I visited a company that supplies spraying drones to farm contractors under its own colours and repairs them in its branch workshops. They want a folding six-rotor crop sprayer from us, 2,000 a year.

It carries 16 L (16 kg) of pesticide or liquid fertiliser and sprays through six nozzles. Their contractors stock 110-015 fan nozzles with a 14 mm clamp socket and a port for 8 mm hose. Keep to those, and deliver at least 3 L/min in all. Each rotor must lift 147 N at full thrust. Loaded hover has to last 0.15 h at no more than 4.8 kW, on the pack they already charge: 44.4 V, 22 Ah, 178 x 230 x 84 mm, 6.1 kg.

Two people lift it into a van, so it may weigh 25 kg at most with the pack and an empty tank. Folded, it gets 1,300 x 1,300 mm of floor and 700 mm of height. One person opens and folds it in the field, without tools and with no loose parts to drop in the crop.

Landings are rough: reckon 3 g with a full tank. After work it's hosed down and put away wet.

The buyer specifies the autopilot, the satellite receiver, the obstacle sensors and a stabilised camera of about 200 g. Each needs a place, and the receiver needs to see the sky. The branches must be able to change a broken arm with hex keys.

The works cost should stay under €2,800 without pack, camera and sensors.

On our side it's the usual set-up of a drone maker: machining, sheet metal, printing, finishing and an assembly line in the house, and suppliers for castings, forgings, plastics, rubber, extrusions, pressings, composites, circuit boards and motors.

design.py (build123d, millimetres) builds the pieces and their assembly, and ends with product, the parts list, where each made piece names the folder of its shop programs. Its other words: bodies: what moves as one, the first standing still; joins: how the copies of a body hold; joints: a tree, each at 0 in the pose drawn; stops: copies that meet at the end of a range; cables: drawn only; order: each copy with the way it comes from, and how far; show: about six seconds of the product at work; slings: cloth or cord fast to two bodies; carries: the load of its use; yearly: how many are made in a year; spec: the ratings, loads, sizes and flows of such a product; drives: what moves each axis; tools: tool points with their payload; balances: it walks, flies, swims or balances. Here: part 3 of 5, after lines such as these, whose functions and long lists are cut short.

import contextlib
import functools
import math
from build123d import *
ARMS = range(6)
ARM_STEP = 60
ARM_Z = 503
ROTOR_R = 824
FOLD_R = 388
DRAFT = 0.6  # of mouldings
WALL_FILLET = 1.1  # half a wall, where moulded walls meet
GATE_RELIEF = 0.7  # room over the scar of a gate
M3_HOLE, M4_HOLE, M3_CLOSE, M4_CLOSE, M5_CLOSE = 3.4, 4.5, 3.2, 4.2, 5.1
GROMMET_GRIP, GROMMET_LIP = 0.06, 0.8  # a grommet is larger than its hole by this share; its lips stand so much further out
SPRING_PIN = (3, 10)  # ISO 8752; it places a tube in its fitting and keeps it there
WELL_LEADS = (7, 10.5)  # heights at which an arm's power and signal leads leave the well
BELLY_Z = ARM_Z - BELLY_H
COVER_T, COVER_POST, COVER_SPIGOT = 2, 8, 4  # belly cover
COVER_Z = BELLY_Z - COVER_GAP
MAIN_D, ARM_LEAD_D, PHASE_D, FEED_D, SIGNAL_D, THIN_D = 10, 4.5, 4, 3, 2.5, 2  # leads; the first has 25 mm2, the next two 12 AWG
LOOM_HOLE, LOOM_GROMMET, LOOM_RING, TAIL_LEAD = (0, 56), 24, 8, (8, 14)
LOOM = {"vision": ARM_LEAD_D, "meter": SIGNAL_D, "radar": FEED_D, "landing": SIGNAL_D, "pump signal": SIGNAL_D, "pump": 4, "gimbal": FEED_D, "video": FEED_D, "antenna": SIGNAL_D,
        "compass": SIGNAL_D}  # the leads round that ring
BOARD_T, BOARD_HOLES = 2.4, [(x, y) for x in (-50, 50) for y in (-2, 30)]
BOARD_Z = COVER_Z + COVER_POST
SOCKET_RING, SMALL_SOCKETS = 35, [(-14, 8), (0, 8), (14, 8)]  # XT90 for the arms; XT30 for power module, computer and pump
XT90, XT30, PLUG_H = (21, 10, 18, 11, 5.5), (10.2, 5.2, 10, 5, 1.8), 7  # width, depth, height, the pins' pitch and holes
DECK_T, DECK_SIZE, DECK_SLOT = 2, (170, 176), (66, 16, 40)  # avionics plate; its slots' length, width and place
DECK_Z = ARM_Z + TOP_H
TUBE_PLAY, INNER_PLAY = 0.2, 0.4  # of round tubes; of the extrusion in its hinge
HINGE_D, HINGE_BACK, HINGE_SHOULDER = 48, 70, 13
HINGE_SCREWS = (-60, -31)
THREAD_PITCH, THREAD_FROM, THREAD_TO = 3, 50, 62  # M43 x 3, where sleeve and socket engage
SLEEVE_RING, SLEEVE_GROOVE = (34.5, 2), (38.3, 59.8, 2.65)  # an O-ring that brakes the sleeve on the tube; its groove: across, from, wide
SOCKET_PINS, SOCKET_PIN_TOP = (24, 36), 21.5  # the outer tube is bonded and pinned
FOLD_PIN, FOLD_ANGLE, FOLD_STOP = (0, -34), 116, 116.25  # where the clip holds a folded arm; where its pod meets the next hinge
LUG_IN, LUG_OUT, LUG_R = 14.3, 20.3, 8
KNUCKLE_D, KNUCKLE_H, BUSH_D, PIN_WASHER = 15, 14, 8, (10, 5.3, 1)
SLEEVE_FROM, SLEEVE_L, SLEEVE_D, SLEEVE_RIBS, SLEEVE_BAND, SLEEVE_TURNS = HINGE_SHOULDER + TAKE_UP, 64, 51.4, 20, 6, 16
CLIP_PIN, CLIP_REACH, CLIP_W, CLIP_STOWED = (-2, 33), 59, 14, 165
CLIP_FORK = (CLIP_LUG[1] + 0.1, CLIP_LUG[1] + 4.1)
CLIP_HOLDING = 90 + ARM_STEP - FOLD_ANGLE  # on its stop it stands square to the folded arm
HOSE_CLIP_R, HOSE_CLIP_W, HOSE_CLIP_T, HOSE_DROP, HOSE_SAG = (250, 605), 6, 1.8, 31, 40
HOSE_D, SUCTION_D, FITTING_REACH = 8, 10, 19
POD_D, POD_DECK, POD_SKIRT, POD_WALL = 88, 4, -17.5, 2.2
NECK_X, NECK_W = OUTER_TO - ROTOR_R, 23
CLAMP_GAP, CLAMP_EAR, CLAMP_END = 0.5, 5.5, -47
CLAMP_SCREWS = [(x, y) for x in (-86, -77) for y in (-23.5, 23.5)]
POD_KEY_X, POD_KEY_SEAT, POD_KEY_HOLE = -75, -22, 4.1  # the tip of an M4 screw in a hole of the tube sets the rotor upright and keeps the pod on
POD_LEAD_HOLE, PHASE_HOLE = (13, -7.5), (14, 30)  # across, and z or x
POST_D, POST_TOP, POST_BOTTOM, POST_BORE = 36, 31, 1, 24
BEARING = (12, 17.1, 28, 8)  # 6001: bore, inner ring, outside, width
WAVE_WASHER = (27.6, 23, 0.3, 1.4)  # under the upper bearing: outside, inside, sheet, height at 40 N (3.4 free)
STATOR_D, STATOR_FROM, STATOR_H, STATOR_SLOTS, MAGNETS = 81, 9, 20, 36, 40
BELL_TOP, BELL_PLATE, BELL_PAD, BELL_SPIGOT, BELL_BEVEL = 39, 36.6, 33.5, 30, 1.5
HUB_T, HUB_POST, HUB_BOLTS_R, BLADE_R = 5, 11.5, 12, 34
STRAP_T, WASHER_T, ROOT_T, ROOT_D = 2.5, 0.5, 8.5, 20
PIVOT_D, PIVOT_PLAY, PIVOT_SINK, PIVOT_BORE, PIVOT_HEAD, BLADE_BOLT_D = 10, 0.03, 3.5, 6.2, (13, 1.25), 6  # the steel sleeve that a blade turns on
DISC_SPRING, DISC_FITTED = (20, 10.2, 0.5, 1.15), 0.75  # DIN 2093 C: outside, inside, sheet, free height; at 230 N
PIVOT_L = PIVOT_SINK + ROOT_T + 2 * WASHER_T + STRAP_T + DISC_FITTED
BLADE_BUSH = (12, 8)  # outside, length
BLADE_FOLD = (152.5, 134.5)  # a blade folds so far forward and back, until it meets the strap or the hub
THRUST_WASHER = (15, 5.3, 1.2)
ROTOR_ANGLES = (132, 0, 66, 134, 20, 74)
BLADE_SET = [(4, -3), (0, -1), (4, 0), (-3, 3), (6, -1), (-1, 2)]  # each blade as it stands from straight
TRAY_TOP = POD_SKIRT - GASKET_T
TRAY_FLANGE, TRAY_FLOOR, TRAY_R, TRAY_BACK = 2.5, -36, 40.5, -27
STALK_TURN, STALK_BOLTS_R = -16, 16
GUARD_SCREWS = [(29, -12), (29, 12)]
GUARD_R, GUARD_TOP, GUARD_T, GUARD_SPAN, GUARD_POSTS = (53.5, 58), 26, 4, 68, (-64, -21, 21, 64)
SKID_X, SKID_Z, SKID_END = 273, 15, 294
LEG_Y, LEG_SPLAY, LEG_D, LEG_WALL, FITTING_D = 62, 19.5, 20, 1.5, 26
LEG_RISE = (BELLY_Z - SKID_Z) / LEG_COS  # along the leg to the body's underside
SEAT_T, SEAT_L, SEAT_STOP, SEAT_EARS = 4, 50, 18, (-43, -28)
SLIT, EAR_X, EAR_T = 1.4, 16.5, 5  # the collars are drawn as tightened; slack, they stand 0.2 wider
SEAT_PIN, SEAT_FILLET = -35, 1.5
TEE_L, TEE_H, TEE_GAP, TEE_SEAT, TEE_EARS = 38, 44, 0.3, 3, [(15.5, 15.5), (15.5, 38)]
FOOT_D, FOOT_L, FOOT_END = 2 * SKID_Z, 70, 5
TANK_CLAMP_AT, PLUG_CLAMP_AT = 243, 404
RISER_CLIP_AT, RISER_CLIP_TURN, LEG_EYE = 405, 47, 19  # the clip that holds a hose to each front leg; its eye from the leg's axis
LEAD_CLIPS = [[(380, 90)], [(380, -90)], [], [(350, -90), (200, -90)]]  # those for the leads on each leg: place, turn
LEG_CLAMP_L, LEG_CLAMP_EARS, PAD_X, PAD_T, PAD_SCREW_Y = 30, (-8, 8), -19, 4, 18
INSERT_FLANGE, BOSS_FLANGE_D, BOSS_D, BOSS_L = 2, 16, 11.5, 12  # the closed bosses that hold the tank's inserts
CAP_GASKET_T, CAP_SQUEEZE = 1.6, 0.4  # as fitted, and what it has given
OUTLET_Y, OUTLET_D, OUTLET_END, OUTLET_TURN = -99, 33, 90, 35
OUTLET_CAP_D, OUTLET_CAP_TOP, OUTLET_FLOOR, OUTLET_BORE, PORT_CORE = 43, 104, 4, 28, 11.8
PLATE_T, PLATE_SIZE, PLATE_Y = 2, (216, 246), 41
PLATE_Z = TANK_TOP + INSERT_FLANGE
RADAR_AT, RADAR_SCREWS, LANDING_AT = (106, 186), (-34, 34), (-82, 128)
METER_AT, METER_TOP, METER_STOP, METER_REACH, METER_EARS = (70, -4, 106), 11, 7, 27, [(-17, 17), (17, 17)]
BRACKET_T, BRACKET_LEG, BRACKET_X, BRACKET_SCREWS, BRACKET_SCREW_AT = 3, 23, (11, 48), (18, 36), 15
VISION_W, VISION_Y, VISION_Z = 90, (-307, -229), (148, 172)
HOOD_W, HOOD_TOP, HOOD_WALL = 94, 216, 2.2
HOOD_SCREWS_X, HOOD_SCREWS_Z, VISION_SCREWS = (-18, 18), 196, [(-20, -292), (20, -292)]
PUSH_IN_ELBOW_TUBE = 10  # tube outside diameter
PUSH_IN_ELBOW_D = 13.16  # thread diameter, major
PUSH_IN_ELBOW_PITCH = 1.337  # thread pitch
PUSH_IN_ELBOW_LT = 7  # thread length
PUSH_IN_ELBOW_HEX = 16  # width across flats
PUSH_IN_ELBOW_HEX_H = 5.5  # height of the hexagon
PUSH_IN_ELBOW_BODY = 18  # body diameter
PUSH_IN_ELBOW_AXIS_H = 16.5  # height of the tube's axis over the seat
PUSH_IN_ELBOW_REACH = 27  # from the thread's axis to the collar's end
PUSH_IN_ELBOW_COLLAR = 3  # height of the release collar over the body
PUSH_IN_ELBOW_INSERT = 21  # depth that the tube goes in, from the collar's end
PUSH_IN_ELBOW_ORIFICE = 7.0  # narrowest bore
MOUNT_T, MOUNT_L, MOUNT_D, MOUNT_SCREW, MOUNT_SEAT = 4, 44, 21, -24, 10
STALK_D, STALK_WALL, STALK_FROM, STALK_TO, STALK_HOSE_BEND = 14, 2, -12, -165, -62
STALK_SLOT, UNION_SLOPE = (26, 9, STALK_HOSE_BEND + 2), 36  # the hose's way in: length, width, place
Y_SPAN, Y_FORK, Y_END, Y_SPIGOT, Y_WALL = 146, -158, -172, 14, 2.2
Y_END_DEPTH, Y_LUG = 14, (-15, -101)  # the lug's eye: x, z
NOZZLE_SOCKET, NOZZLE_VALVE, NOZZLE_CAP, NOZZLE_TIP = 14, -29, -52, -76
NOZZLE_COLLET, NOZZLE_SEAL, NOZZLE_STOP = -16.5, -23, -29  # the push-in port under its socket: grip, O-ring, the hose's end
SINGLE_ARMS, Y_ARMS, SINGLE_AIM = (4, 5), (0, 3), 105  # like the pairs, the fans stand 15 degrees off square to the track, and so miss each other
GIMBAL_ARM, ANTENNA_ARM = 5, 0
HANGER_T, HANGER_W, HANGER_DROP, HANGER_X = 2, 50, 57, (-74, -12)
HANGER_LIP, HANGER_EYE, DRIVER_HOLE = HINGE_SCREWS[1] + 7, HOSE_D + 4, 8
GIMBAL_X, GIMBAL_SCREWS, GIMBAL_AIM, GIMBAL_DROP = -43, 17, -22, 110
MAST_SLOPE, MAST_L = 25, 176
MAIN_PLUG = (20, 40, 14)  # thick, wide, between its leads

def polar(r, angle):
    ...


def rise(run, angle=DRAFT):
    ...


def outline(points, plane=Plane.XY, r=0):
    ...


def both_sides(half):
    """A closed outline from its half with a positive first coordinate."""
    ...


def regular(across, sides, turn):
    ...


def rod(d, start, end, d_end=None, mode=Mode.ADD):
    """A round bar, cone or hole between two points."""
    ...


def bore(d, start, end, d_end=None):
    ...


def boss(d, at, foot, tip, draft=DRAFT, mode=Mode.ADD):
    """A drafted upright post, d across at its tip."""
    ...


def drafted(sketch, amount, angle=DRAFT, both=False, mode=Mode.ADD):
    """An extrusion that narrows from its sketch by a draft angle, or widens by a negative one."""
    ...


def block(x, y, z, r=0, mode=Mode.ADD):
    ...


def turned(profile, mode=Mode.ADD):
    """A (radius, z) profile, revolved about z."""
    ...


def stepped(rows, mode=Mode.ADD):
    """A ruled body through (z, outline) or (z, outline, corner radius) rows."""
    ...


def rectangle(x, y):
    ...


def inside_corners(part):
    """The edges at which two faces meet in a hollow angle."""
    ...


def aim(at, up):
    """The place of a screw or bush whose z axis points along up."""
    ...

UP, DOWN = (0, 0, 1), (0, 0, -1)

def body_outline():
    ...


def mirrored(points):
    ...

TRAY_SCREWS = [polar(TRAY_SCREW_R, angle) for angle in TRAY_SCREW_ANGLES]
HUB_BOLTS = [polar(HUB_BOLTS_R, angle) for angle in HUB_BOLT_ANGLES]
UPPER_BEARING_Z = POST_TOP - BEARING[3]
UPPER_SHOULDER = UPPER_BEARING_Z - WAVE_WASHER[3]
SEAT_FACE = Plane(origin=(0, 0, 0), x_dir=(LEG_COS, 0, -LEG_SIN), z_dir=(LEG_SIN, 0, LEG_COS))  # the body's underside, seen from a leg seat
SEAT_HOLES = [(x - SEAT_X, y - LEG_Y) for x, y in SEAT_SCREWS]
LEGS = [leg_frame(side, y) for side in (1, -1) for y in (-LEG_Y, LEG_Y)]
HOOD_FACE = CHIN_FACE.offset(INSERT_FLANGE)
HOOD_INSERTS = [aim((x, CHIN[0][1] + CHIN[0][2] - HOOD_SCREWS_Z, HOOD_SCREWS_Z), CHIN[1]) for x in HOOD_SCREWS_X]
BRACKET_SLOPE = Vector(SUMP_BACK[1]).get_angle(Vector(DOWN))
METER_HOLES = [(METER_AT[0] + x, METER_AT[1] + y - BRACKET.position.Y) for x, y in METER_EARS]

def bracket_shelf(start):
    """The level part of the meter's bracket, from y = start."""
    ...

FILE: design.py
def make_meter_bracket():
    """z = 0 is its top, y = 0 its bend; the leg slopes with the sump's back."""
    (left, right), leg = BRACKET_X, Rot(BRACKET_SLOPE, 0, 0)
    with BuildPart() as bracket:
        with BuildSketch(Plane.YZ.offset(left)):
            with BuildLine():
                under = Vector(polar(-BRACKET_LEG, BRACKET_SLOPE)) + polar(BRACKET_T, BRACKET_SLOPE - 90)
                top = FilletPolyline(polar(-BRACKET_LEG, BRACKET_SLOPE), (0, 0), (4, 0), radius=2 * BRACKET_T)
                Line(top @ 0, under)
                FilletPolyline(under, (rise(BRACKET_T, BRACKET_SLOPE / 2), -BRACKET_T), (4, -BRACKET_T), radius=BRACKET_T)
                Line((4, 0), (4, -BRACKET_T))
            make_face()
        extrude(amount=right - left)
        extrude(outline(bracket_shelf(4), Plane.XY.offset(-BRACKET_T)), amount=BRACKET_T)
        with Locations(leg):
            for x in BRACKET_SCREWS:
                bore(M4_HOLE, (x, -BRACKET_SCREW_AT, 0), (x, -BRACKET_SCREW_AT, -BRACKET_T))
        for at in METER_HOLES:  # tapped M3
            bore(3, (*at, 0), (*at, -BRACKET_T))
    return bracket.part


def make_flow_meter():
    with BuildPart() as meter:
        rod(38, (0, 0, -9), (0, 0, METER_TOP))
        for at in METER_EARS:
            rod(11, (*at, METER_TOP), (*at, METER_TOP - 3))
            bore(M3_HOLE, (*at, METER_TOP), (*at, METER_TOP - 3))
        rod(17, (0, -METER_REACH, 0), (0, METER_REACH, 0))
        bore(7, (0, -METER_REACH, 0), (0, METER_REACH, 0))
        for end in (1, -1):
            bore(SUCTION_D + 0.2, (0, end * METER_STOP, 0), (0, end * METER_REACH, 0))
            bore(SUCTION_D + 2, (0, end * (METER_REACH - 4), 0), (0, end * METER_REACH, 0))
    return meter.part


def push_in(ports):
    """The body of a hose fitting with a port along each direction."""
    with BuildPart() as fitting:
        rod(14, (0, -FITTING_REACH, 0), (0, FITTING_REACH, 0))
        if UP in ports:
            rod(13.6, (0, 0, 0), (0, 0, FITTING_REACH))
            bore(5.6, (0, 0, 0), (0, 0, FITTING_REACH))
        bore(6, (0, -FITTING_REACH, 0), (0, FITTING_REACH, 0))
        for port in ports:
            bore(HOSE_D + 0.2, Vector(port) * 7, Vector(port) * FITTING_REACH)
            bore(10, Vector(port) * (FITTING_REACH - 4), Vector(port) * FITTING_REACH)
    return fitting.part


TEE_PORTS, UNION_PORTS = [(0, 1, 0), (0, -1, 0), UP], [(0, 1, 0), (0, -1, 0)]


def make_hose_collet(hose=HOSE_D):
    r = hose / 2
    with BuildPart() as collet:
        turned([(r + 0.1, -4), (r + 1.02, -4), (r + 1.02, 0), (r + 2.75, 0), (r + 2.75, 3), (r + 2.25, 3.5), (r + 0.1, 3.5)])
    return collet.part


def make_push_in_elbow_stud():
    with BuildPart() as stud:
        with BuildSketch():
            RegularPolygon(PUSH_IN_ELBOW_HEX / 2, 6, major_radius=False)
        extrude(amount=PUSH_IN_ELBOW_HEX_H)
        Cylinder(PUSH_IN_ELBOW_D / 2, PUSH_IN_ELBOW_LT, align=(Align.CENTER, Align.CENTER, Align.MAX))
        chamfer(stud.faces().sort_by(Axis.Z)[0].edges(), PUSH_IN_ELBOW_PITCH * 0.6)
        Cylinder(PUSH_IN_ELBOW_ORIFICE / 2 + 1, PUSH_IN_ELBOW_HEX_H + 4, align=(Align.CENTER, Align.CENTER, Align.MIN))  # the body swivels on this
        Cylinder(PUSH_IN_ELBOW_ORIFICE / 2, 80, mode=Mode.SUBTRACT)
    return stud.part


def make_push_in_elbow_body():
    up, out = (Align.CENTER, Align.CENTER, Align.MIN), (0, 90, 0)
    with BuildPart() as body:
        with Locations((0, 0, PUSH_IN_ELBOW_HEX_H)):
            Cylinder(PUSH_IN_ELBOW_BODY / 2, PUSH_IN_ELBOW_AXIS_H - PUSH_IN_ELBOW_HEX_H, align=up)
        with Locations(Location((0, 0, PUSH_IN_ELBOW_AXIS_H), out)):
            Cylinder(PUSH_IN_ELBOW_BODY / 2, PUSH_IN_ELBOW_REACH - PUSH_IN_ELBOW_COLLAR, align=up)
            Sphere(PUSH_IN_ELBOW_BODY / 2)
        chamfer(body.faces().sort_by(Axis.X)[-1].edges(), 0.6)
        with Locations((0, 0, PUSH_IN_ELBOW_HEX_H)):
            Cylinder(PUSH_IN_ELBOW_ORIFICE / 2 + 0.98, 4.1, align=up, mode=Mode.SUBTRACT)
            Cylinder(PUSH_IN_ELBOW_ORIFICE / 2, PUSH_IN_ELBOW_AXIS_H - PUSH_IN_ELBOW_HEX_H, align=up, mode=Mode.SUBTRACT)
        with Locations(Location((0, 0, PUSH_IN_ELBOW_AXIS_H), out)):
            Cylinder(PUSH_IN_ELBOW_ORIFICE / 2, PUSH_IN_ELBOW_REACH, align=up, mode=Mode.SUBTRACT)
        with Locations(Location((PUSH_IN_ELBOW_REACH - PUSH_IN_ELBOW_INSERT, 0, PUSH_IN_ELBOW_AXIS_H), out)):
            Cylinder(PUSH_IN_ELBOW_TUBE / 2 + 0.1, PUSH_IN_ELBOW_INSERT, align=up, mode=Mode.SUBTRACT)  # the tube stops here
        with Locations(Location((PUSH_IN_ELBOW_REACH - PUSH_IN_ELBOW_COLLAR - 6, 0, PUSH_IN_ELBOW_AXIS_H), out)):
            Cylinder(PUSH_IN_ELBOW_TUBE / 2 + 1, 6, align=up, mode=Mode.SUBTRACT)  # room for the collar's sleeve
    return body.part


def make_push_in_elbow_collar():
    up, out, x = (Align.CENTER, Align.CENTER, Align.MIN), (0, 90, 0), PUSH_IN_ELBOW_REACH - PUSH_IN_ELBOW_COLLAR
    with BuildPart() as collar:
        with Locations(Location((x - 4.5, 0, PUSH_IN_ELBOW_AXIS_H), out)):
            Cylinder(PUSH_IN_ELBOW_TUBE / 2 + 0.95, 4.5 + PUSH_IN_ELBOW_COLLAR, align=up)
        with Locations(Location((x + 1.1, 0, PUSH_IN_ELBOW_AXIS_H), out)):
            Cylinder(PUSH_IN_ELBOW_TUBE / 2 + 2, PUSH_IN_ELBOW_COLLAR - 1.1, align=up)
        chamfer(collar.faces().sort_by(Axis.X)[-1].edges(), 0.3)
        with Locations(Location((x, 0, PUSH_IN_ELBOW_AXIS_H), out)):
            Cylinder(PUSH_IN_ELBOW_TUBE / 2 + 0.1, 20, mode=Mode.SUBTRACT)
    return collar.part


def make_stalk_mount():
    """z = 0 is the pod's underside."""
    with BuildPart() as mount:
        extrude(outline(regular(2 * STALK_BOLTS_R * math.sqrt(0.5) + 9, 4, 45), r=4.5), amount=MOUNT_T, dir=DOWN)
        boss(MOUNT_D - 0.8, (0, 0), 0, -MOUNT_L)
        bore(STALK_D + TUBE_PLAY, (0, 0, STALK_FROM), (0, 0, -MOUNT_L))
        bore(STALK_D + TUBE_PLAY, (0, 0, 0.6 - MOUNT_L), (0, 0, -MOUNT_L), STALK_D + TUBE_PLAY + 1.2)
        bore(STALK_D, (0, 0, 0), (0, 0, STALK_FROM + 2.5), STALK_D - 0.6)
        bore(6, (0, 0, STALK_FROM), (0, 0, STALK_FROM + GATE_RELIEF), 5)  # room for the scar of a Y stalk's sprue
        bore(M3_CLOSE, (MOUNT_D, 0, MOUNT_SCREW), (-MOUNT_D, 0, MOUNT_SCREW))
        for side in (1, -1):  # flats for the cross bolt's head and nut
            bore(7, (side * MOUNT_SEAT, 0, MOUNT_SCREW), (side * MOUNT_D, 0, MOUNT_SCREW))
        with PolarLocations(STALK_BOLTS_R, 4, start_angle=45):
            bore(M3_HOLE, (0, 0, 0), (0, 0, -MOUNT_T))
    return mount.part


def make_stalk_tube():
    with BuildPart() as tube:
        rod(STALK_D, (0, 0, STALK_FROM), (0, 0, STALK_TO))
        bore(STALK_D - 2 * STALK_WALL, (0, 0, STALK_FROM), (0, 0, STALK_TO))
        bore(M3_CLOSE, (STALK_D, 0, MOUNT_SCREW), (-STALK_D, 0, MOUNT_SCREW))
        with BuildSketch(Plane.YZ), Locations((0, STALK_SLOT[2])):
            SlotOverall(*STALK_SLOT[:2], rotation=90)
        extrude(amount=-STALK_D, mode=Mode.SUBTRACT)
    return tube.part


def y_stalk_form(wall):
    """The Y stalk's outside, or with a wall the room in it, which is open below."""
    def column(z, x, y):
        return z, rectangle((wall - x, x - wall), (wall - y, y - wall)), 3.5 - wall

    def bar(y, top, depth, half):
        return outline(both_sides([(half - wall + 0.05 * wall, top - depth - wall), (half - wall - 0.6, top - wall - 1.5 + wall / 2), (half - wall - 2 + wall / 2, top - wall)]), Plane.XZ.offset(-y))

    with BuildPart() as form:
        stepped([column(-MOUNT_L - wall, 7.5, 8.5), column(Y_FORK - 8, 9, 14)])
        loft([bar(-Y_SPAN, Y_END, Y_END_DEPTH, 8.4), bar(0, Y_FORK, 19, 10), bar(Y_SPAN, Y_END, Y_END_DEPTH, 8.4)], ruled=True)
    return form.part

def make_y_stalk():
    foot = Y_END - Y_END_DEPTH
    with BuildPart() as stalk:
        add(y_stalk_form(0))
        rod(STALK_D, (0, 0, -MOUNT_L), (0, 0, STALK_FROM), STALK_D - 0.7)
        x, z = Y_LUG
        drafted(outline(rectangle((x - 4.5, -6.5), (-4.5, 4.5)), Plane.XY.offset(z), 3.5), 3, 2)
        boss(4, (x, 0), z + 3, z, 2, Mode.SUBTRACT)
        add(y_stalk_form(Y_WALL), mode=Mode.SUBTRACT)
        bore(5.6, (0, 0, -MOUNT_L - Y_WALL), (0, 0, STALK_FROM - Y_WALL), 4.8)
        bore(M3_CLOSE, (STALK_D, 0, MOUNT_SCREW), (-STALK_D, 0, MOUNT_SCREW))
        for y in (-Y_SPAN, Y_SPAN):
            drafted(outline(rectangle((-7.2, 7.2), sorted((y - math.copysign(7.3, y), y + math.copysign(1, y)))), Plane.XY.offset(Y_END - 1.5)), 1.5 - Y_END_DEPTH, 1)
            with BuildPart():  # the bar's round end
                boss(17.2, (0, y), foot, Y_END, draft=1)
                split(bisect_by=Plane((0, y, 0), z_dir=(0, y, 0)), keep=Keep.TOP)
            rod(STALK_D - 0.04, (0, y, foot), (0, y, foot - Y_SPIGOT))  # parallel, for the nozzle's 14 mm clamp socket
            boss(HOSE_D + 0.6, (0, y), foot - Y_SPIGOT, foot, mode=Mode.SUBTRACT)
            boss(HOSE_D + 1.6, (0, y), Y_END + 1, foot, draft=2, mode=Mode.SUBTRACT)
    return stalk.part


def make_nozzle_body():
    """z = 0 is the mouth of its clamp socket; the drip valve points along x."""
    with BuildPart() as body:
        turned([(0, 0), (9, 0), (9, -NOZZLE_SOCKET - 2), (7.5, -NOZZLE_SOCKET - 4), (7.5, NOZZLE_CAP + 7), (9.5, NOZZLE_CAP + 6), (9.5, NOZZLE_CAP), (0, NOZZLE_CAP)])
        block((-15, -8), (-3.5, 3.5), (-11, -3), 1.5)
        rod(5.5, (-12, -6.5, -7), (-12, 6.5, -7))
        profile = [(-11, 0), (-11, 8), (-8, 11), (7, 11), (7, 15.5), (19, 15.5), (22, 12), (22, 7), (30, 6.5), (30, 0)]
        revolve(Pos(0, 0, NOZZLE_VALVE) * outline(profile), Axis((0, 0, NOZZLE_VALVE), (1, 0, 0)))
        for angle in range(45, 360, 90):
            y, z = polar(15.3, angle)
            rod(3, (8, y, NOZZLE_VALVE + z), (18, y, NOZZLE_VALVE + z))
        bore(STALK_D, (0, 0, 0), (0, 0, -NOZZLE_SOCKET))
        bore(HOSE_D + 4, (0, 0, 0), (0, 0, NOZZLE_COLLET))  # the stalk stops on the ledge, clear of the collet
        bore(HOSE_D + 2, (0, 0, 0), (0, 0, NOZZLE_SEAL + 1))
        bore(HOSE_D + 2.5, (0, 0, NOZZLE_SEAL + 1), (0, 0, NOZZLE_SEAL - 1))
        bore(HOSE_D + 0.2, (0, 0, 0), (0, 0, NOZZLE_STOP))
        bore(4, (0, 0, 0), (0, 0, NOZZLE_CAP))
    return body.part


def make_nozzle_collet():
    r = HOSE_D / 2
    with BuildPart() as collet:
        turned([(r, -5), (r + 1.02, -5), (r + 1.02, 0), (r + 1.8, 0), (r + 1.8, 1.5), (r + 0.6, 1.5), (r + 0.1, 1)])
    return collet.part


def make_nozzle_cap():
    """The tip's slot, and so the fan, lies along the wings."""
    with BuildPart() as cap:
        turned([(2, NOZZLE_CAP), (12, NOZZLE_CAP), (13, NOZZLE_CAP - 1.5), (13, NOZZLE_CAP - 9), (10.5, NOZZLE_CAP - 12), (10, NOZZLE_TIP + 5), (4.5, NOZZLE_TIP + 4), (4, NOZZLE_TIP), (0.6, NOZZLE_TIP), (2, NOZZLE_TIP + 6)])
        for side in (1, -1):
            wing = [(side * 9, NOZZLE_CAP - 2), (side * 16, NOZZLE_CAP - 3), (side * 18, NOZZLE_CAP - 7), (side * 18, NOZZLE_TIP + 4), (side * 9, NOZZLE_TIP + 6)]
            extrude(outline(wing, Plane.YZ), amount=2, both=True)
        extrude(outline([(-1.4, NOZZLE_TIP), (1.4, NOZZLE_TIP), (0, NOZZLE_TIP + 3)], Plane.XZ), amount=6, both=True, mode=Mode.SUBTRACT)
    return cap.part


# ======================================================================== sensors and avionics

def hood_form(wall):
    """The hood over the vision unit, or with a wall the room under it. Its back lies on the tank's chin."""
    (front, _), foot, half = VISION_Y, VISION_Z[1], HOOD_W / 2 - wall
    with BuildPart() as form:
        stepped([(foot - wall, rectangle((-half, half), (front + wall, -190))), (foot + 17 - wall / 2, rectangle((1 - half, half - 1), (front + wall + 1, -190))),
                 (HOOD_TOP - wall, rectangle((14 - half, half - 14), (front + 42 + wall, -190)))])
        split(bisect_by=HOOD_FACE.offset(wall), keep=Keep.TOP)
        trough = [(foot + HOOD_WALL - wall, 25 + wall, front + 30 + wall), (HOOD_TOP + 1, 28 + wall, front + 40 + wall)]
        stepped([(z, rectangle((-w, w), (front - 5, back))) for z, w, back in trough], Mode.SUBTRACT)
    return form.part


def make_sensor_hood(drilled=True):
    with BuildPart() as hood:
        add(hood_form(0))
        add(hood_form(HOOD_WALL), mode=Mode.SUBTRACT)
        fillet(inside_corners(hood.part), WALL_FILLET)
        for at in VISION_SCREWS:
            bore(M3_HOLE, (*at, VISION_Z[1]), (*at, VISION_Z[1] + HOOD_WALL))
        if drilled:
            with Locations(*HOOD_INSERTS):
                bore(M4_HOLE, (0, 0, 0), (0, 0, INSERT_FLANGE + HOOD_WALL + 1))
    return hood.part


def make_vision_unit():
    (front, back), (low, high), half = VISION_Y, VISION_Z, VISION_W / 2
    with BuildPart() as unit:
        block((-half, half), (front + 2, back), (low, high), 3)
        for side in (1, -1):
            for y in (front + 12, front + 46):
                block((side * half - 1.5, side * half + 1.5), (y, y + 24), (low + 4, high - 4), mode=Mode.SUBTRACT)
        for z in (low + 2, high - 2.6):  # seams of its two lids
            with BuildPart(mode=Mode.SUBTRACT):
                block((-half, half), (front + 2, back), (z, z + 0.6))
                block((0.5 - half, half - 0.5), (front + 2.5, back - 0.5), (z, z + 0.6), 2.5, Mode.SUBTRACT)
        for at in VISION_SCREWS:
            bore(3, (*at, high), (*at, high - 7))
    return unit.part


def make_vision_face():
    front, (low, high), half = VISION_Y[0], VISION_Z, VISION_W / 2 - 3
    with BuildPart() as face:
        block((-half, half), (front, front + 2), (low + 1, high - 1))
        for x in (-33, -12, 33):
            rod(14, (x, front, (low + high) / 2), (x, front - 2.5, (low + high) / 2), 12.5)
            bore(8, (x, front - 2.5, (low + high) / 2), (x, front - 0.5, (low + high) / 2), 5)
        for x, z in mirrored([(half - 2.2, (high - low) / 2 - 3.2)]):  # screw heads
            rod(3, (x, front, (low + high) / 2 + z), (x, front - 0.8, (low + high) / 2 + z), 2.2)
    return face.part


def make_gimbal_hanger():
    """A channel under an arm's hinge; z = 0 is its top."""
    (back, tip), bend = HANGER_X, HANGER_T
    with BuildPart() as hanger:
        with BuildSketch(Plane.XZ):
            add(outline(rectangle((back, tip + 20), (-HANGER_DROP, 0)), r=bend + HANGER_T))
            add(outline(rectangle((back + HANGER_T, tip + 20), (HANGER_T - HANGER_DROP, -HANGER_T)), r=bend), mode=Mode.SUBTRACT)
        extrude(amount=HANGER_W / 2, both=True)
        block((tip, tip + 30), (-HANGER_W, HANGER_W), (-HANGER_DROP, 0), mode=Mode.SUBTRACT)
        block((HANGER_LIP, tip), (-HANGER_W, HANGER_W), (-HANGER_T, 0), mode=Mode.SUBTRACT)
        for x in HINGE_SCREWS:
            bore(M3_HOLE, (x, 0, 0), (x, 0, -HANGER_T))
            bore(DRIVER_HOLE, (x, 0, -HANGER_DROP), (x, 0, HANGER_T - HANGER_DROP))
        bore(HANGER_EYE, (back, 0, HINGE_D / 2 - HOSE_SAG), (back + HANGER_T, 0, HINGE_D / 2 - HOSE_SAG))
        with Locations((GIMBAL_X, 0)):
            with GridLocations(2 * GIMBAL_SCREWS, 2 * GIMBAL_SCREWS, 2, 2):
                bore(M3_HOLE, (0, 0, -HANGER_DROP), (0, 0, HANGER_T - HANGER_DROP))
    return hanger.part


def make_gimbal_base():
    """z = 0 is its top; four rubber dampers carry the yaw motor's housing."""
    with BuildPart() as base:
        block((-30, 30), (-27, 27), (-6, 0), 6)
        with GridLocations(44, 38, 2, 2):
            rod(9, (0, 0, -6), (0, 0, -27))
            with Locations((0, 0, -16.5)):
                Sphere(7.5)
        block((-31, 31), (-28, 28), (-30, -27), 7)
        block((-25, 25), (-24, 24), (-66, -30), 9)
        bore(8.1, (0, 0, -66), (0, 0, -54))
        with GridLocations(2 * GIMBAL_SCREWS, 2 * GIMBAL_SCREWS, 2, 2):
            bore(3, (0, 0, 0), (0, 0, -5.5))
    return base.part


def make_gimbal_yaw():
    """From the head's centre; the line of sight is x."""
    top = GIMBAL_DROP - 66.1
    with BuildPart() as arm:
        rod(8, (0, 0, top), (0, 0, top + 10))
        rod(30, (0, 0, top - 5), (0, 0, top))
        extrude(outline([(0, top - 1), (-46, top - 1), (-52, top - 7), (-52, 0), (-43, 0), (-43, top - 10), (-39, top - 5), (0, top - 5)], Plane.XZ), amount=7, both=True)
        rod(23, (-54, 0, 0), (-39.1, 0, 0))
        bore(6.1, (-48, 0, 0), (-39, 0, 0))
    return arm.part


def make_gimbal_roll():
    with BuildPart() as arm:
        rod(6, (-47, 0, 0), (-39, 0, 0))
        rod(21, (-39, 0, 0), (-33, 0, 0))
        extrude(outline([(-38, 0), (-38, -20), (-29, -29), (0, -29), (0, -23), (-27, -23), (-33, -17), (-33, 0)]), amount=6, both=True)
        rod(22, (0, -30, 0), (0, -21.1, 0))
        bore(6.1, (0, -28, 0), (0, -21, 0))
    return arm.part


def make_gimbal_camera():
    with BuildPart() as head:
        extrude(outline([(22, -15), (22, 15), (8, 29), (-12, 27), (-24, 12), (-24, -12), (-12, -27), (8, -29)], Plane.XZ, 4), amount=21, both=True)
        chamfer(head.faces().filter_by(Axis.Y).edges(), 3)
        rod(6, (0, -27, 0), (0, -21, 0))
        for d, y, z in ((15, -5, -7), (9, 6, 8)):  # thermal and daylight lens
            bore(d, (22, y, z), (19, y, z), d - 3)
    return head.part


MAST_START = Vector(HINGE_SCREWS[0] - 8, 14, -19)
MAST_END = MAST_START + Vector(MAST_L, 0, 0).rotate(Axis.Y, MAST_SLOPE)


def make_antenna_mast():
    """z = 0 is the top of its foot, under an arm's hinge; it stands beside the hose."""
    way, start, end = Vector(1, 0, 0).rotate(Axis.Y, MAST_SLOPE), MAST_START, MAST_END
    with BuildPart() as mast:
        block((start.X - 6, HINGE_SCREWS[1] + 6), (-6, 20), (-2, 0), 3)
        block((start.X - 5, start.X + 5), (9, 19), (start.Z - 3, -2), 2)
        rod(7.5, start, end)
        rod(11, start, start + way * 28)
        rod(11, end - way * 16, end)
        for x in (-4, 4):
            block((end.X + x - 1, end.X + x + 1), (9, 19), (end.Z - 32, end.Z + 3))
        rod(27, end - (0, 0, 31), end - (0, 0, 34))
        for x in HINGE_SCREWS:
            bore(M3_HOLE, (x, 0, 0), (x, 0, -2))
    return mast.part


def make_antenna():
    with BuildPart() as antenna:
        rod(24, (0, 0, 0), (0, 0, -60))
        fillet(antenna.edges().group_by(Axis.Z)[0], 3)
    return antenna.part


def make_module(long, wide, high, sockets):
    """A cased electronic unit with a row of plain sockets in each end"""
    with BuildPart() as case:
        block((-wide / 2, wide / 2), (-long / 2, long / 2), (0, high), 3)
        chamfer(case.edges().group_by(Axis.Z)[-1], 1)
        with GridLocations(9, long, sockets, 2):
            add(Solid.make_box(7, 10, 5.6, Plane((-3.5, -5, high / 2 - 2.8))), mode=Mode.SUBTRACT)
    return case.part


def make_ground_radar():
    """z = 0 is its back, which faces up."""
    with BuildPart() as radar:
        block((-24, 24), (-27, 27), (-16, 0), 6)
        fillet(radar.edges().group_by(Axis.Z)[0], 3)
        block((-7, 7), (RADAR_SCREWS[0] - 6, RADAR_SCREWS[1] + 6), (-3, 0), 4)
        for y in RADAR_SCREWS:
            bore(M4_HOLE, (0, y, 0), (0, y, -3))
    return radar.part


def make_landing_camera():
    with BuildPart() as camera:
        block((-15, 15), (-18, 18), (-12, 0), 3)
        rod(14, (0, 0, -12), (0, 0, -20))
        bore(10, (0, 0, -20), (0, 0, -18), 6)
    return camera.part


def make_tail_lamp():
    with BuildPart() as lamp:
        drafted(outline(rectangle((-16, 16), (-10, 10)), r=5), 8, 8)
        block((-4.5, 4.5), (-7, -3.8), (3, 8), 1.5, Mode.SUBTRACT)  # USB-C port
    return lamp.part


def keyed_section(wide, deep, less=0.0):
    """The section of an XT plug: its minus end is bevelled."""
    x, y, bevel = wide / 2 - less, deep / 2 - less, deep / 3
    return outline([(-x, bevel - y), (bevel - x, -y), (x, -y), (x, y), (bevel - x, y), (-x, y - bevel)])


def make_board_socket(wide, deep, high, pitch, hole):
    with BuildPart() as socket:
        extrude(keyed_section(wide, deep), amount=high / 2)
        extrude(keyed_section(wide, deep, 0.7), amount=high)
        with GridLocations(pitch, 0, 2, 1):
            rod(hole - 0.2, (0, 0, 0), (0, 0, -BOARD_T - 1))
    return socket.part


def make_board_plug(wide, deep, high, *_):
    with BuildPart() as plug:
        extrude(Pos(0, 0, high / 2) * keyed_section(wide, deep), amount=high / 2 + PLUG_H)
        extrude(keyed_section(wide, deep, 0.72), amount=high, mode=Mode.SUBTRACT)
    return plug.part


def make_main_socket():
    """On a leg clamp's pad; z runs up the leg."""
    thick, wide, _ = MAIN_PLUG
    with BuildPart() as socket:
        block((PAD_X - 7, PAD_X), (-PAD_SCREW_Y - 5, PAD_SCREW_Y + 5), (-4, 7))
        block((PAD_X - thick - 1, PAD_X - 1), (-wide / 2, wide / 2), (-16, 20), 5)
        for y in (-PAD_SCREW_Y, PAD_SCREW_Y):
            bore(4, (PAD_X, y, 0), (PAD_X - 7, y, 0))
        block((PAD_X - thick + 1, PAD_X - 3), (2 - wide / 2, wide / 2 - 2), (-16, -4), 3, Mode.SUBTRACT)
    return socket.part


def make_main_plug():
    thick, wide, _ = MAIN_PLUG
    with BuildPart() as plug:
        block((PAD_X - thick + 0.98, PAD_X - 2.98), (1.98 - wide / 2, wide / 2 - 1.98), (-16, -4), 3)
        block((PAD_X - thick - 1, PAD_X - 1), (-wide / 2, wide / 2), (-34, -16), 5)
    return plug.part


# ======================================================================== standard parts

def make_screw(head, d, length):
    """ISO 4762 cap and ISO 7380 button screws, and pan-head tapping screws."""
    r = d / 2
    shank = [(0, -length), (0.3, -length), (r, 0.8 * d - length)] if head == "tapping" else [(0, -length), (r - 0.12 * d, -length), (r, 0.12 * d - length)]
    across = {"cap": {3: 5.5, 4: 7, 5: 8.5}.get(d), "button": min(1.9 * d, 10.5), "tapping": 5.5}[head] / 2
    top = {"cap": [(r, 0), (across, 0), (across, 0.9 * d), (0.9 * across, d), (0, d)],
           "button": [(r, 0), (across, 0), (across, 0.08 * d), (0.75 * across, 0.38 * d), (0.42 * across, 0.55 * d), (0, 0.55 * d)],
           "tapping": [(r, 0), (across, 0), (across, 1.4), (1.8, 2.4), (0, 2.4)]}[head]
    with BuildPart() as screw:
        turned(shank + top)
        key = {"cap": {3: 2.5, 4: 3, 5: 4}.get(d), "tapping": 2}.get(head, 0.64 * d)
        extrude(outline(regular(key, 6, 0), Plane.XY.offset(top[-1][1])), amount=-0.35 * d, mode=Mode.SUBTRACT)
    return screw.part


def make_lock_nut(d):
    """ISO 10511"""
    flats, hexagon, high = {3: (5.5, 2.4, 4), 4: (7, 3.2, 5), 5: (8, 4.7, 6.2)}[d]
    with BuildPart() as nut:
        extrude(outline(regular(flats, 6, 0)), amount=hexagon)
        rod(0.94 * flats, (0, 0, hexagon), (0, 0, high), 0.82 * flats)
        bore(d, (0, 0, 0), (0, 0, high))
    return nut.part


def make_grommet(hole, ways, panel=COVER_T, flange=2):
    """z = 0 is the panel's inner face; ways: the size and place of each lead or hose that it grips."""
    r, lip = hole / 2 * (1 + GROMMET_GRIP), GROMMET_LIP
    with BuildPart() as grommet:
        turned([(0, flange), (r + lip / 2, flange), (r + lip, 0), (r, 0), (r, -panel), (r + lip, -panel), (r + lip / 2, -panel - flange), (0, -panel - flange)])
        for d, at in ways:
            bore(d, (*at, flange), (*at, -panel - flange))
    return grommet.part


def make_insert(d, seat):
    with BuildPart() as insert:
        turned(rectangle((d / 2, seat[0] / 2), (-seat[1], 0)))
    return insert.part


def make_spring_pin(long=SPRING_PIN[1]):
    """ISO 8752, as fitted; z = 0 is its outer end."""
    d = SPRING_PIN[0]
    with BuildPart() as pin:
        turned([(0.3 * d, 0), (0.4 * d, 0), (d / 2, -0.6), (d / 2, 0.6 - long), (0.4 * d, -long), (0.3 * d, -long)])
        block((-0.18, 0.18), (-d, 0), (-long, 0), mode=Mode.SUBTRACT)
    return pin.part


def make_disc_spring():
    outside, inside, sheet, high = DISC_SPRING
    with BuildPart() as disc:
        turned([(outside / 2, 0), (outside / 2, sheet), (inside / 2, high), (inside / 2, high - sheet)])
    return disc.part


def make_wave_washer():
    outside, inside, sheet, high = WAVE_WASHER
    rims = [Edge.make_spline([(*polar(d / 2, a), (high - sheet) / 2 * (1 + math.cos(math.radians(3 * a)))) for a in range(0, 360, 10)], periodic=True) for d in (inside, outside)]
    with BuildPart() as washer:
        extrude(Face.make_surface_from_curves(*rims), amount=sheet, dir=UP)
    return washer.part


def make_o_ring(inside, cord):
    with BuildPart() as seal:
        Torus((inside + cord) / 2, cord / 2)
    return seal.part


# ======================================================================== assembly: each copy's place, body and step
# Every machine screw without a lock nut is set in thread-locker, which isn't drawn

PLACES, BODIES, JOINS, JOINTS, STOPS, DRIVES, CABLES = {}, {"frame": []}, [], [], [], [], []
ORDER = []
OPEN_GROUPS = [ORDER]
OUT, IN, LEFT, RIGHT = (1, 0, 0), (-1, 0, 0), (0, 1, 0), (0, -1, 0)


def point(frame, at=(0, 0, 0)):
    return [round(v, 3) for v in (frame * Pos(*at)).position]


def heading(frame, way=UP):
    return [round(v, 6) + 0 for v in ((frame * Pos(*way)).position - frame.position).normalized()]


def place(piece, body, places):
    """New copies of a piece on a body; gives their names."""
    known = PLACES.setdefault(piece, [])
    names = [f"{piece}-{len(known) + n + 1}" for n in range(len(places))]
    known += places
    BODIES.setdefault(body, []).extend(names)
    return names


def put(piece, body, places, way=UP, travel=20, on=None, join=None, **how):
    """Places copies and fits them from a way in their own coordinates; on and join say what holds them."""
    places = places if isinstance(places, list) else [places]
    names, steps = place(piece, body, places), {}
    for name, at in zip(names, places):
        steps.setdefault(tuple(heading(at, way)), []).append(name)
        if join:
            JOINS.append([name, on, join])
    OPEN_GROUPS[-1] += [{"put": copies, **(how or {"from": list(comes), "travel": travel})} for comes, copies in steps.items()]
    return names[0] if len(names) == 1 else names


def put_unit(parts, frame, way=UP, travel=30):
    """The parts of one bought unit, as (piece, body, place) rows, in one step."""
    names = [place(piece, body, [at])[0] for piece, body, at in parts]
    OPEN_GROUPS[-1].append({"put": names, "from": heading(frame, way), "travel": travel})
    return names


@contextlib.contextmanager
def group(name, frame, way, travel, **how):
    OPEN_GROUPS.append([])
    yield
    steps = OPEN_GROUPS.pop()
    OPEN_GROUPS[-1] += [{"group": name, "steps": steps}, {"put": [f"@{name}"], "from": heading(frame, way), "travel": travel, **how}]


def joint(name, on, frame, at, axis, **more):
    JOINTS.append({"name": name, "type": "hinge", "on": on, "moves": name, "at": point(frame, at), "axis": heading(frame, axis), **more})


def screw_on(piece, body, at, way, lead, travel, turns=0):
    """A cap on a moulded thread; with turns, one that a hand undoes."""
    name = put(piece, body, at, way, travel)
    OPEN_GROUPS[-1][-1].update(lead=lead, at=point(at))
    if turns:
        joint(body, "frame", at, (0, 0, 0), way, type="screw", pitch=lead, range=[0, 360 * turns], comes_out=True)
    return name


def pattern(frame, points, z, up=UP):
    return [frame * aim((*at, z), up) for at in points]


HERE = Location()
ARM = [Rot(0, 0, ARM_STEP * k) * Pos(0, 0, ARM_Z) for k in ARMS]
HINGE = [arm * Pos(FOLD_R, 0, 0) for arm in ARM]
POD = [arm * Pos(ROTOR_R, 0, 0) for arm in ARM]
ROTOR = [Pos(*pod.position) * Rot(0, 0, angle) for pod, angle in zip(POD, ROTOR_ANGLES)]
STALK = [pod * Pos(0, 0, TRAY_FLOOR) * Rot(0, 0, STALK_TURN) for pod in POD]
BELLY, COVER, DECK = Pos(0, 0, BELLY_Z), Pos(0, 0, COVER_Z), Pos(0, 0, DECK_Z + DECK_T)
INWARD = Plane((0, 0, 0), x_dir=RIGHT, z_dir=IN).location  # a grommet in an arm: z toward the body, y up
ARM_LEADS = [(ARM_LEAD_D, (XT90[3] / 2, WELL_LEADS[0])), (ARM_LEAD_D, (-XT90[3] / 2, WELL_LEADS[0])), (SIGNAL_D, (0, WELL_LEADS[1]))]
LOOM_WAYS = {name: (d, polar(LOOM_RING, 360 / len(LOOM) * n)) for n, (name, d) in enumerate(LOOM.items())}
GIMBAL_TOP = HINGE[GIMBAL_ARM] * Pos(GIMBAL_X, 0, -HINGE_D / 2 - HANGER_DROP)
GIMBAL = Pos(*point(GIMBAL_TOP, (0, 0, -GIMBAL_DROP))) * Rot(0, 0, GIMBAL_AIM)
MAST = HINGE[ANTENNA_ARM] * Pos(0, 0, -HINGE_D / 2)
PLUG_CLAMP = LEGS[3] * Pos(0, 0, PLUG_CLAMP_AT)
ELBOW = Pos(0, OUTLET_Y, OUTLET_END - CAP_GASKET_T - OUTLET_FLOOR - 4) * Rot(0, 0, OUTLET_TURN) * Rot(180, 0, 0)
METER = Pos(*METER_AT)
BOARD_SOCKETS = {"Arm": [Rot(0, 0, ARM_STEP * k) * Pos(SOCKET_RING, 0, BOARD_Z + BOARD_T) * Rot(0, 0, 90) for k in ARMS], "Small": [Pos(*at, BOARD_Z + BOARD_T) for at in SMALL_SOCKETS]}
BATTERY_AT = Pos(0, PLATE_Y, PLATE_Z + PLATE_T)
MODULES = {"Flight controller": ((0, 0), (44, 70, 16, 7)), "Power module": ((-58, 0), (52, 32, 14, 2)), "Radio receiver": ((58, 0), (46, 30, 12, 2)),
           "Satellite receiver": ((-9, -68), (32, 36, 12, 1)), "CAN hub": ((31.5, -68), (30, 42, 10, 4)), "Vision computer": ((0, 69), (32, 76, 14, 4))}  # place; length, width, height, sockets
TAIL_LAMP = Pos(TAIL_LEAD[0], body_outline()[3][1] - rise(TAIL_LEAD[1]), ARM_Z + TAIL_LEAD[1]) * Rot(DRAFT - 90, 0, 0)
PUMP_TEE = Pos(-84, 14, 128) * Rot(0, 0, 90) * Rot(0, 90, 0)
BODY_TEES = [Pos(side * 162, -78, 478) * Rot(0, 0, -side * 30) * Rot(180, 0, 0) for side in (1, -1)]
STALK_TEES = [STALK[k] * Pos(-42, -8, -122) for k in Y_ARMS]
UNIONS = [STALK[k] * Pos(0, 0, STALK_HOSE_BEND) * Rot(0, UNION_SLOPE, 0) * Pos(-52, 0, 0) * Rot(0, 0, -90) for k in SINGLE_ARMS]


def across(k):
    """The turn of a rotor that sets its hub across the arm."""
    return (ARM_STEP * k + 90 - ROTOR_ANGLES[k]) % 360


def unlocked(k):
    """An arm's sleeve is undone, and its blades lie along it."""
    return {f"sleeve {k + 1}": 360 * SLEEVE_TURNS, f"blade {k + 1}a": 90 - BLADE_SET[k][0], f"blade {k + 1}b": -90 - BLADE_SET[k][1]}


def folding(k):
    """Before an arm folds it is unlocked, and its neighbour has folded most of the way."""
    ahead, beyond = (k - 1) % 6, (k - 2) % 6
    return {f"rotor {n + 1}": across(n) for n in (beyond, ahead, k)} | unlocked(ahead) | unlocked(k) | {f"fold {ahead + 1}": FOLD_ANGLE - 20}


def build_pod(k):
    pod, rotor, arm, turning = POD[k], ROTOR[k], f"fold {k + 1}", f"rotor {k + 1}"
    base = put("Pod base", arm, pod)
    put("Pod grommet", arm, pod * Pos(NECK_X + 0.25, 0, POD_LEAD_HOLE[1]) * INWARD, travel=8, on=base, join="press")
    put("Phase plug", arm, pod * Pos(PHASE_HOLE[1], 0, 0), travel=30, on=base, join="glue")
    for z, way in ((POST_BOTTOM, DOWN), (UPPER_BEARING_Z, UP)):
        outer, _ = put_unit([("Bearing outer ring", arm, pod * Pos(0, 0, z)), ("Bearing inner ring", turning, pod * Pos(0, 0, z))], pod, way)
        if way is DOWN:
            JOINS.append([outer, base, "press"])
            put("Wave washer", arm, pod * Pos(0, 0, UPPER_SHOULDER))
            put("Bearing spacer", turning, pod * Pos(0, 0, z + BEARING[3]), travel=25)
    stator = put("Stator", arm, pod, travel=35, on=base, join="glue")
    with group(f"bell {k + 1}", pod, UP, 45):
        cap = put("Bell cap", turning, rotor)
        put("Rotor shaft", turning, rotor, travel=45, on=cap, join="press")
        flux = put("Flux ring", turning, rotor, DOWN, on=cap, join="glue")
        magnets = put("Magnet ring", turning, rotor, DOWN, 30, on=flux, join="glue")
    put("Thrust washer", turning, pod * aim((0, 0, POST_BOTTOM), DOWN), travel=25)
    put("Shaft screw", turning, pod * aim((0, 0, POST_BOTTOM - THRUST_WASHER[2]), DOWN), travel=30)
    put("Pod gasket", arm, pod * Pos(0, 0, TRAY_TOP), DOWN)
    with group(f"tray {k + 1}", pod, DOWN, 20):
        tray = put("Pod tray", arm, pod)
        put("Speed controller", arm, pod, travel=25, on=tray, join="glue")
        put("Arm lamp", arm, pod, DOWN, on=tray, join="glue")
        put("Lamp lens", arm, pod, DOWN, on=tray, join="glue")
    put("Cap screw M3x8", arm, pattern(pod, TRAY_SCREWS, TRAY_TOP - TRAY_FLANGE, DOWN), travel=25)
    put("Pod guard", arm, pod, DOWN, 75)
    put("Cap screw M3x8", arm, pattern(pod, GUARD_SCREWS, TRAY_FLOOR - GUARD_T, DOWN))
    joint(turning, arm, pod, (0, 0, STATOR_FROM), UP)
    DRIVES.append({"joint": turning, "by": [stator, magnets], "rated": 3.5, "peak": 7, "speed": 3900 * 6})
    return base


def build_arm(k):
    tube, hinge, arm = ARM[k], HINGE[k], f"fold {k + 1}"
    inner_tube = put("Inner tube", "frame", tube)
    put("Inner hose clip", "frame", tube * Pos(HOSE_CLIP_R[0], 0, 0), OUT, 125, inner_tube, "press")
    inner = put("Inner hinge", "frame", hinge, OUT, 55)
    seats = [(x, y, z) for x in HINGE_SCREWS for y, z in ((1, 0), (-1, 0), (0, 1), (0, -1)) if z >= 0 or k not in (GIMBAL_ARM, ANTENNA_ARM)]
    put("Button screw M3x8", "frame", [hinge * aim((x, y * HINGE_D / 2, z * HINGE_D / 2), (0, y, z)) for x, y, z in seats], travel=10)
    with group(f"outer hinge {k + 1}", hinge, OUT, 60):
        outer = put("Outer hinge", arm, hinge)
        put("Hinge bush", arm, hinge * Pos(*FOLD_PIN, -KNUCKLE_H), travel=35, on=outer, join="press")
        outer_tube = put("Outer tube", arm, tube, OUT, 60, outer, "glue")  # in epoxy, which fills the socket's play
        put("Short spring pin", arm, [hinge * aim((x, -SOCKET_PIN_TOP, 0), RIGHT) for x in SOCKET_PINS], on=outer, join="press")
    ends = [hinge * aim((*FOLD_PIN, side * LUG_OUT), (0, 0, side)) for side in (1, -1)]
    put("Pin washer", "frame", ends[0])
    put("Hinge pin", "frame", ends[0] * Pos(0, 0, PIN_WASHER[2]), travel=55)
    put("Pin washer", "frame", ends[1])
    put("Lock nut M5", "frame", ends[1] * Pos(0, 0, PIN_WASHER[2]))
    with group(f"sleeve {k + 1}", hinge, OUT, 375):
        sleeve = put("Lock sleeve", f"sleeve {k + 1}", hinge * aim((SLEEVE_FROM, 0, 0), OUT))
        brake = put("Sleeve ring", f"sleeve {k + 1}", hinge * aim((SLEEVE_FROM + SLEEVE_GROOVE[1] + SLEEVE_GROOVE[2] / 2, 0, 0), OUT), travel=8)
    clip = put("Arm clip", f"clip {k + 1}", hinge * Pos(*CLIP_PIN) * Rot(0, 0, CLIP_STOWED), RIGHT, 30)
    put("Cap screw M4x55", "frame", hinge * Pos(*CLIP_PIN, CLIP_FORK[1]), travel=60)  # its nut draws the clip's fork onto the lugs
    put("Lock nut M4", "frame", hinge * aim((*CLIP_PIN, -CLIP_FORK[1]), DOWN))
    if k in SINGLE_ARMS + Y_ARMS:
        put("Outer hose clip", arm, tube * Pos(HOSE_CLIP_R[1], 0, 0), OUT, 175, outer_tube, "press")
    joint(arm, "frame", hinge, (*FOLD_PIN, 0), DOWN, range=[0, FOLD_STOP], after=folding(k), holds_by=[sleeve, inner])
    joint(f"sleeve {k + 1}", arm, hinge, (SLEEVE_FROM, 0, 0), OUT, type="screw", pitch=THREAD_PITCH, range=[0, 360 * SLEEVE_TURNS], comes_out=True, holds_by=[brake, outer_tube])
    joint(f"clip {k + 1}", "frame", hinge, (*CLIP_PIN, 0), UP, range=[CLIP_HOLDING - CLIP_STOWED, 177 - CLIP_STOWED], holds_by=[clip, inner])
    with group(f"pod {k + 1}", hinge, OUT, 45):
        base = build_pod(k)
    put("Button screw M4x6", arm, POD[k] * aim((POD_KEY_X, 0, POD_KEY_SEAT), DOWN), travel=10)
    clamp = put("Pod clamp", arm, POD[k], travel=40)
    put("Cap screw M3x12", arm, pattern(POD[k], CLAMP_SCREWS, POD_DECK + CLAMP_GAP + CLAMP_EAR))
    JOINS.extend([[clamp, outer_tube, "clamp"], [base, outer_tube, "clamp"]])
    STOPS.extend([{"joint": arm, "at": 0, "between": [outer, inner]}, {"joint": arm, "at": FOLD_STOP, "between": [base, f"Inner hinge-{(k - 1) % 6 + 1}"]},
                  {"joint": f"clip {k + 1}", "at": CLIP_HOLDING - CLIP_STOWED, "between": [clip, inner]}])


def build_propeller(k):
    turning, hub = f"rotor {k + 1}", ROTOR[k] * Pos(0, 0, BELL_TOP)
    pivots = [hub * Rot(0, 0, turn) * Pos(BLADE_R, 0, HUB_POST) for turn in (0, 180)]
    put("Propeller hub", turning, hub)
    put("Cap screw M3x10", turning, pattern(hub, HUB_BOLTS, HUB_T))
    washers = put("Blade washer", turning, pivots)
    for pivot, washer, letter, angle in zip(pivots, washers, "ab", BLADE_SET[k]):
        name = f"blade {k + 1}{letter}"
        root = pivot * Pos(0, 0, WASHER_T + ROOT_T / 2) * Rot(0, 0, angle)
        blade_copy = put("Blade CCW" if k % 2 else "Blade CW", name, root)
        put("Blade bush", name, root * Pos(0, 0, -BLADE_BUSH[1] / 2), on=blade_copy, join="press")
        ahead, behind = BLADE_FOLD if k % 2 else BLADE_FOLD[::-1]
        joint(name, turning, pivot, (0, 0, 0), UP, range=[-behind - angle, ahead - angle], holds_by=[washer, blade_copy])
    put("Blade washer", turning, [pivot * Pos(0, 0, WASHER_T + ROOT_T) for pivot in pivots])
    put("Hub strap", turning, hub * Pos(0, 0, HUB_POST + ROOT_T + 2 * WASHER_T))
    put("Blade spring", turning, [pivot * Pos(0, 0, ROOT_T + 2 * WASHER_T + STRAP_T) for pivot in pivots])
    put("Pivot sleeve", turning, [pivot * Pos(0, 0, -PIVOT_SINK) for pivot in pivots])
    # The bolts are tightened to 7 N m on the sleeves; the springs give each blade 0.3 N m of friction
    put("Blade bolt", turning, [pivot * Pos(0, 0, PIVOT_L - PIVOT_SINK + PIVOT_HEAD[1]) for pivot in pivots], travel=30)


def clamp_screws(frame, ears, holder):
    reach = SLIT / 2 + EAR_T
    put("Insert M3", "frame", [frame * aim((EAR_X, -reach, z), RIGHT) for z in ears], travel=8, on=holder, join="press")
    put("Cap screw M3x12", "frame", [frame * aim((EAR_X, reach, z), LEFT) for z in ears], travel=14)

def build_landing_gear():
    for side, first in ((1, 0), (-1, 2)):
        pair, tubes = LEGS[first:first + 2], []
        for n, leg in enumerate(pair, first):
            top = leg * Pos(0, 0, LEG_RISE)
            with group(f"leg {n + 1}", top, DOWN, 20):
                tube = put("Leg", "frame", leg)
                seat = put("Leg seat", "frame", top, travel=50, on=tube, join="clamp")
                put("Spring pin", "frame", top * aim((0, FITTING_D / 2, SEAT_PIN), LEFT), on=seat, join="press")
                clamp_screws(top, SEAT_EARS, seat)
                clamps = [(PLUG_CLAMP_AT, None)] * (n == 3) + [(TANK_CLAMP_AT, None)]
                clips = [(RISER_CLIP_AT, -side * RISER_CLIP_TURN)] * (n % 2 == 0) + LEAD_CLIPS[n]
                for at, turn in sorted(clamps + clips, reverse=True):  # they slide on from below
                    if turn is None:
                        clamp = put("Leg clamp", "frame", leg * Pos(0, 0, at), DOWN, at + 15, tube, "clamp")
                        if at == TANK_CLAMP_AT:
                            put("Spring pin", "frame", leg * aim((PAD_X + 1.5, 0, at), IN), on=clamp, join="press")
                        clamp_screws(leg * Pos(0, 0, at), LEG_CLAMP_EARS, clamp)
                    else:
                        put("Leg clip", "frame", leg * Pos(0, 0, at) * Rot(0, 0, turn) * Rot(0, -90, 0), IN, at, tube, "press")
            put("Button screw M4x10", "frame", pattern(top * SEAT_FACE.location, SEAT_HOLES, -SEAT_T, DOWN), travel=12)
            tubes.append(tube)
        skid = put("Skid", "frame", aim((side * SKID_X, FOOT_END - SKID_END, SKID_Z), LEFT), travel=20)
        for leg, tube in zip(pair, tubes):
            halves = [leg, leg * Rot(0, 0, 180)]
            for half in halves:
                name = put("Tee half", "frame", half, OUT)
                JOINS.extend([[name, tube, "clamp"], [name, skid, "clamp"]])
            put("Tapping screw 2.9x9.5", "frame", [half * aim((TEE_SEAT, sign * y, z), OUT) for half in halves for (y, z), sign in zip(TEE_EARS, (1, -1))], travel=14)
        put("Skid foot", "frame", [aim((side * SKID_X, end * SKID_END, SKID_Z), (0, -end, 0)) for end in (-1, 1)], DOWN, FOOT_L, skid, "press")


def hose_fitting(piece, frame, ports, body, reach=FITTING_REACH, way=OUT):
    name, *collets = put_unit([(piece, body, frame), *((f"{piece} collet", body, frame * aim(Vector(port) * reach, port)) for port in ports)], frame, way, 20)
    JOINS.extend([collet, name, "press"] for collet in collets)
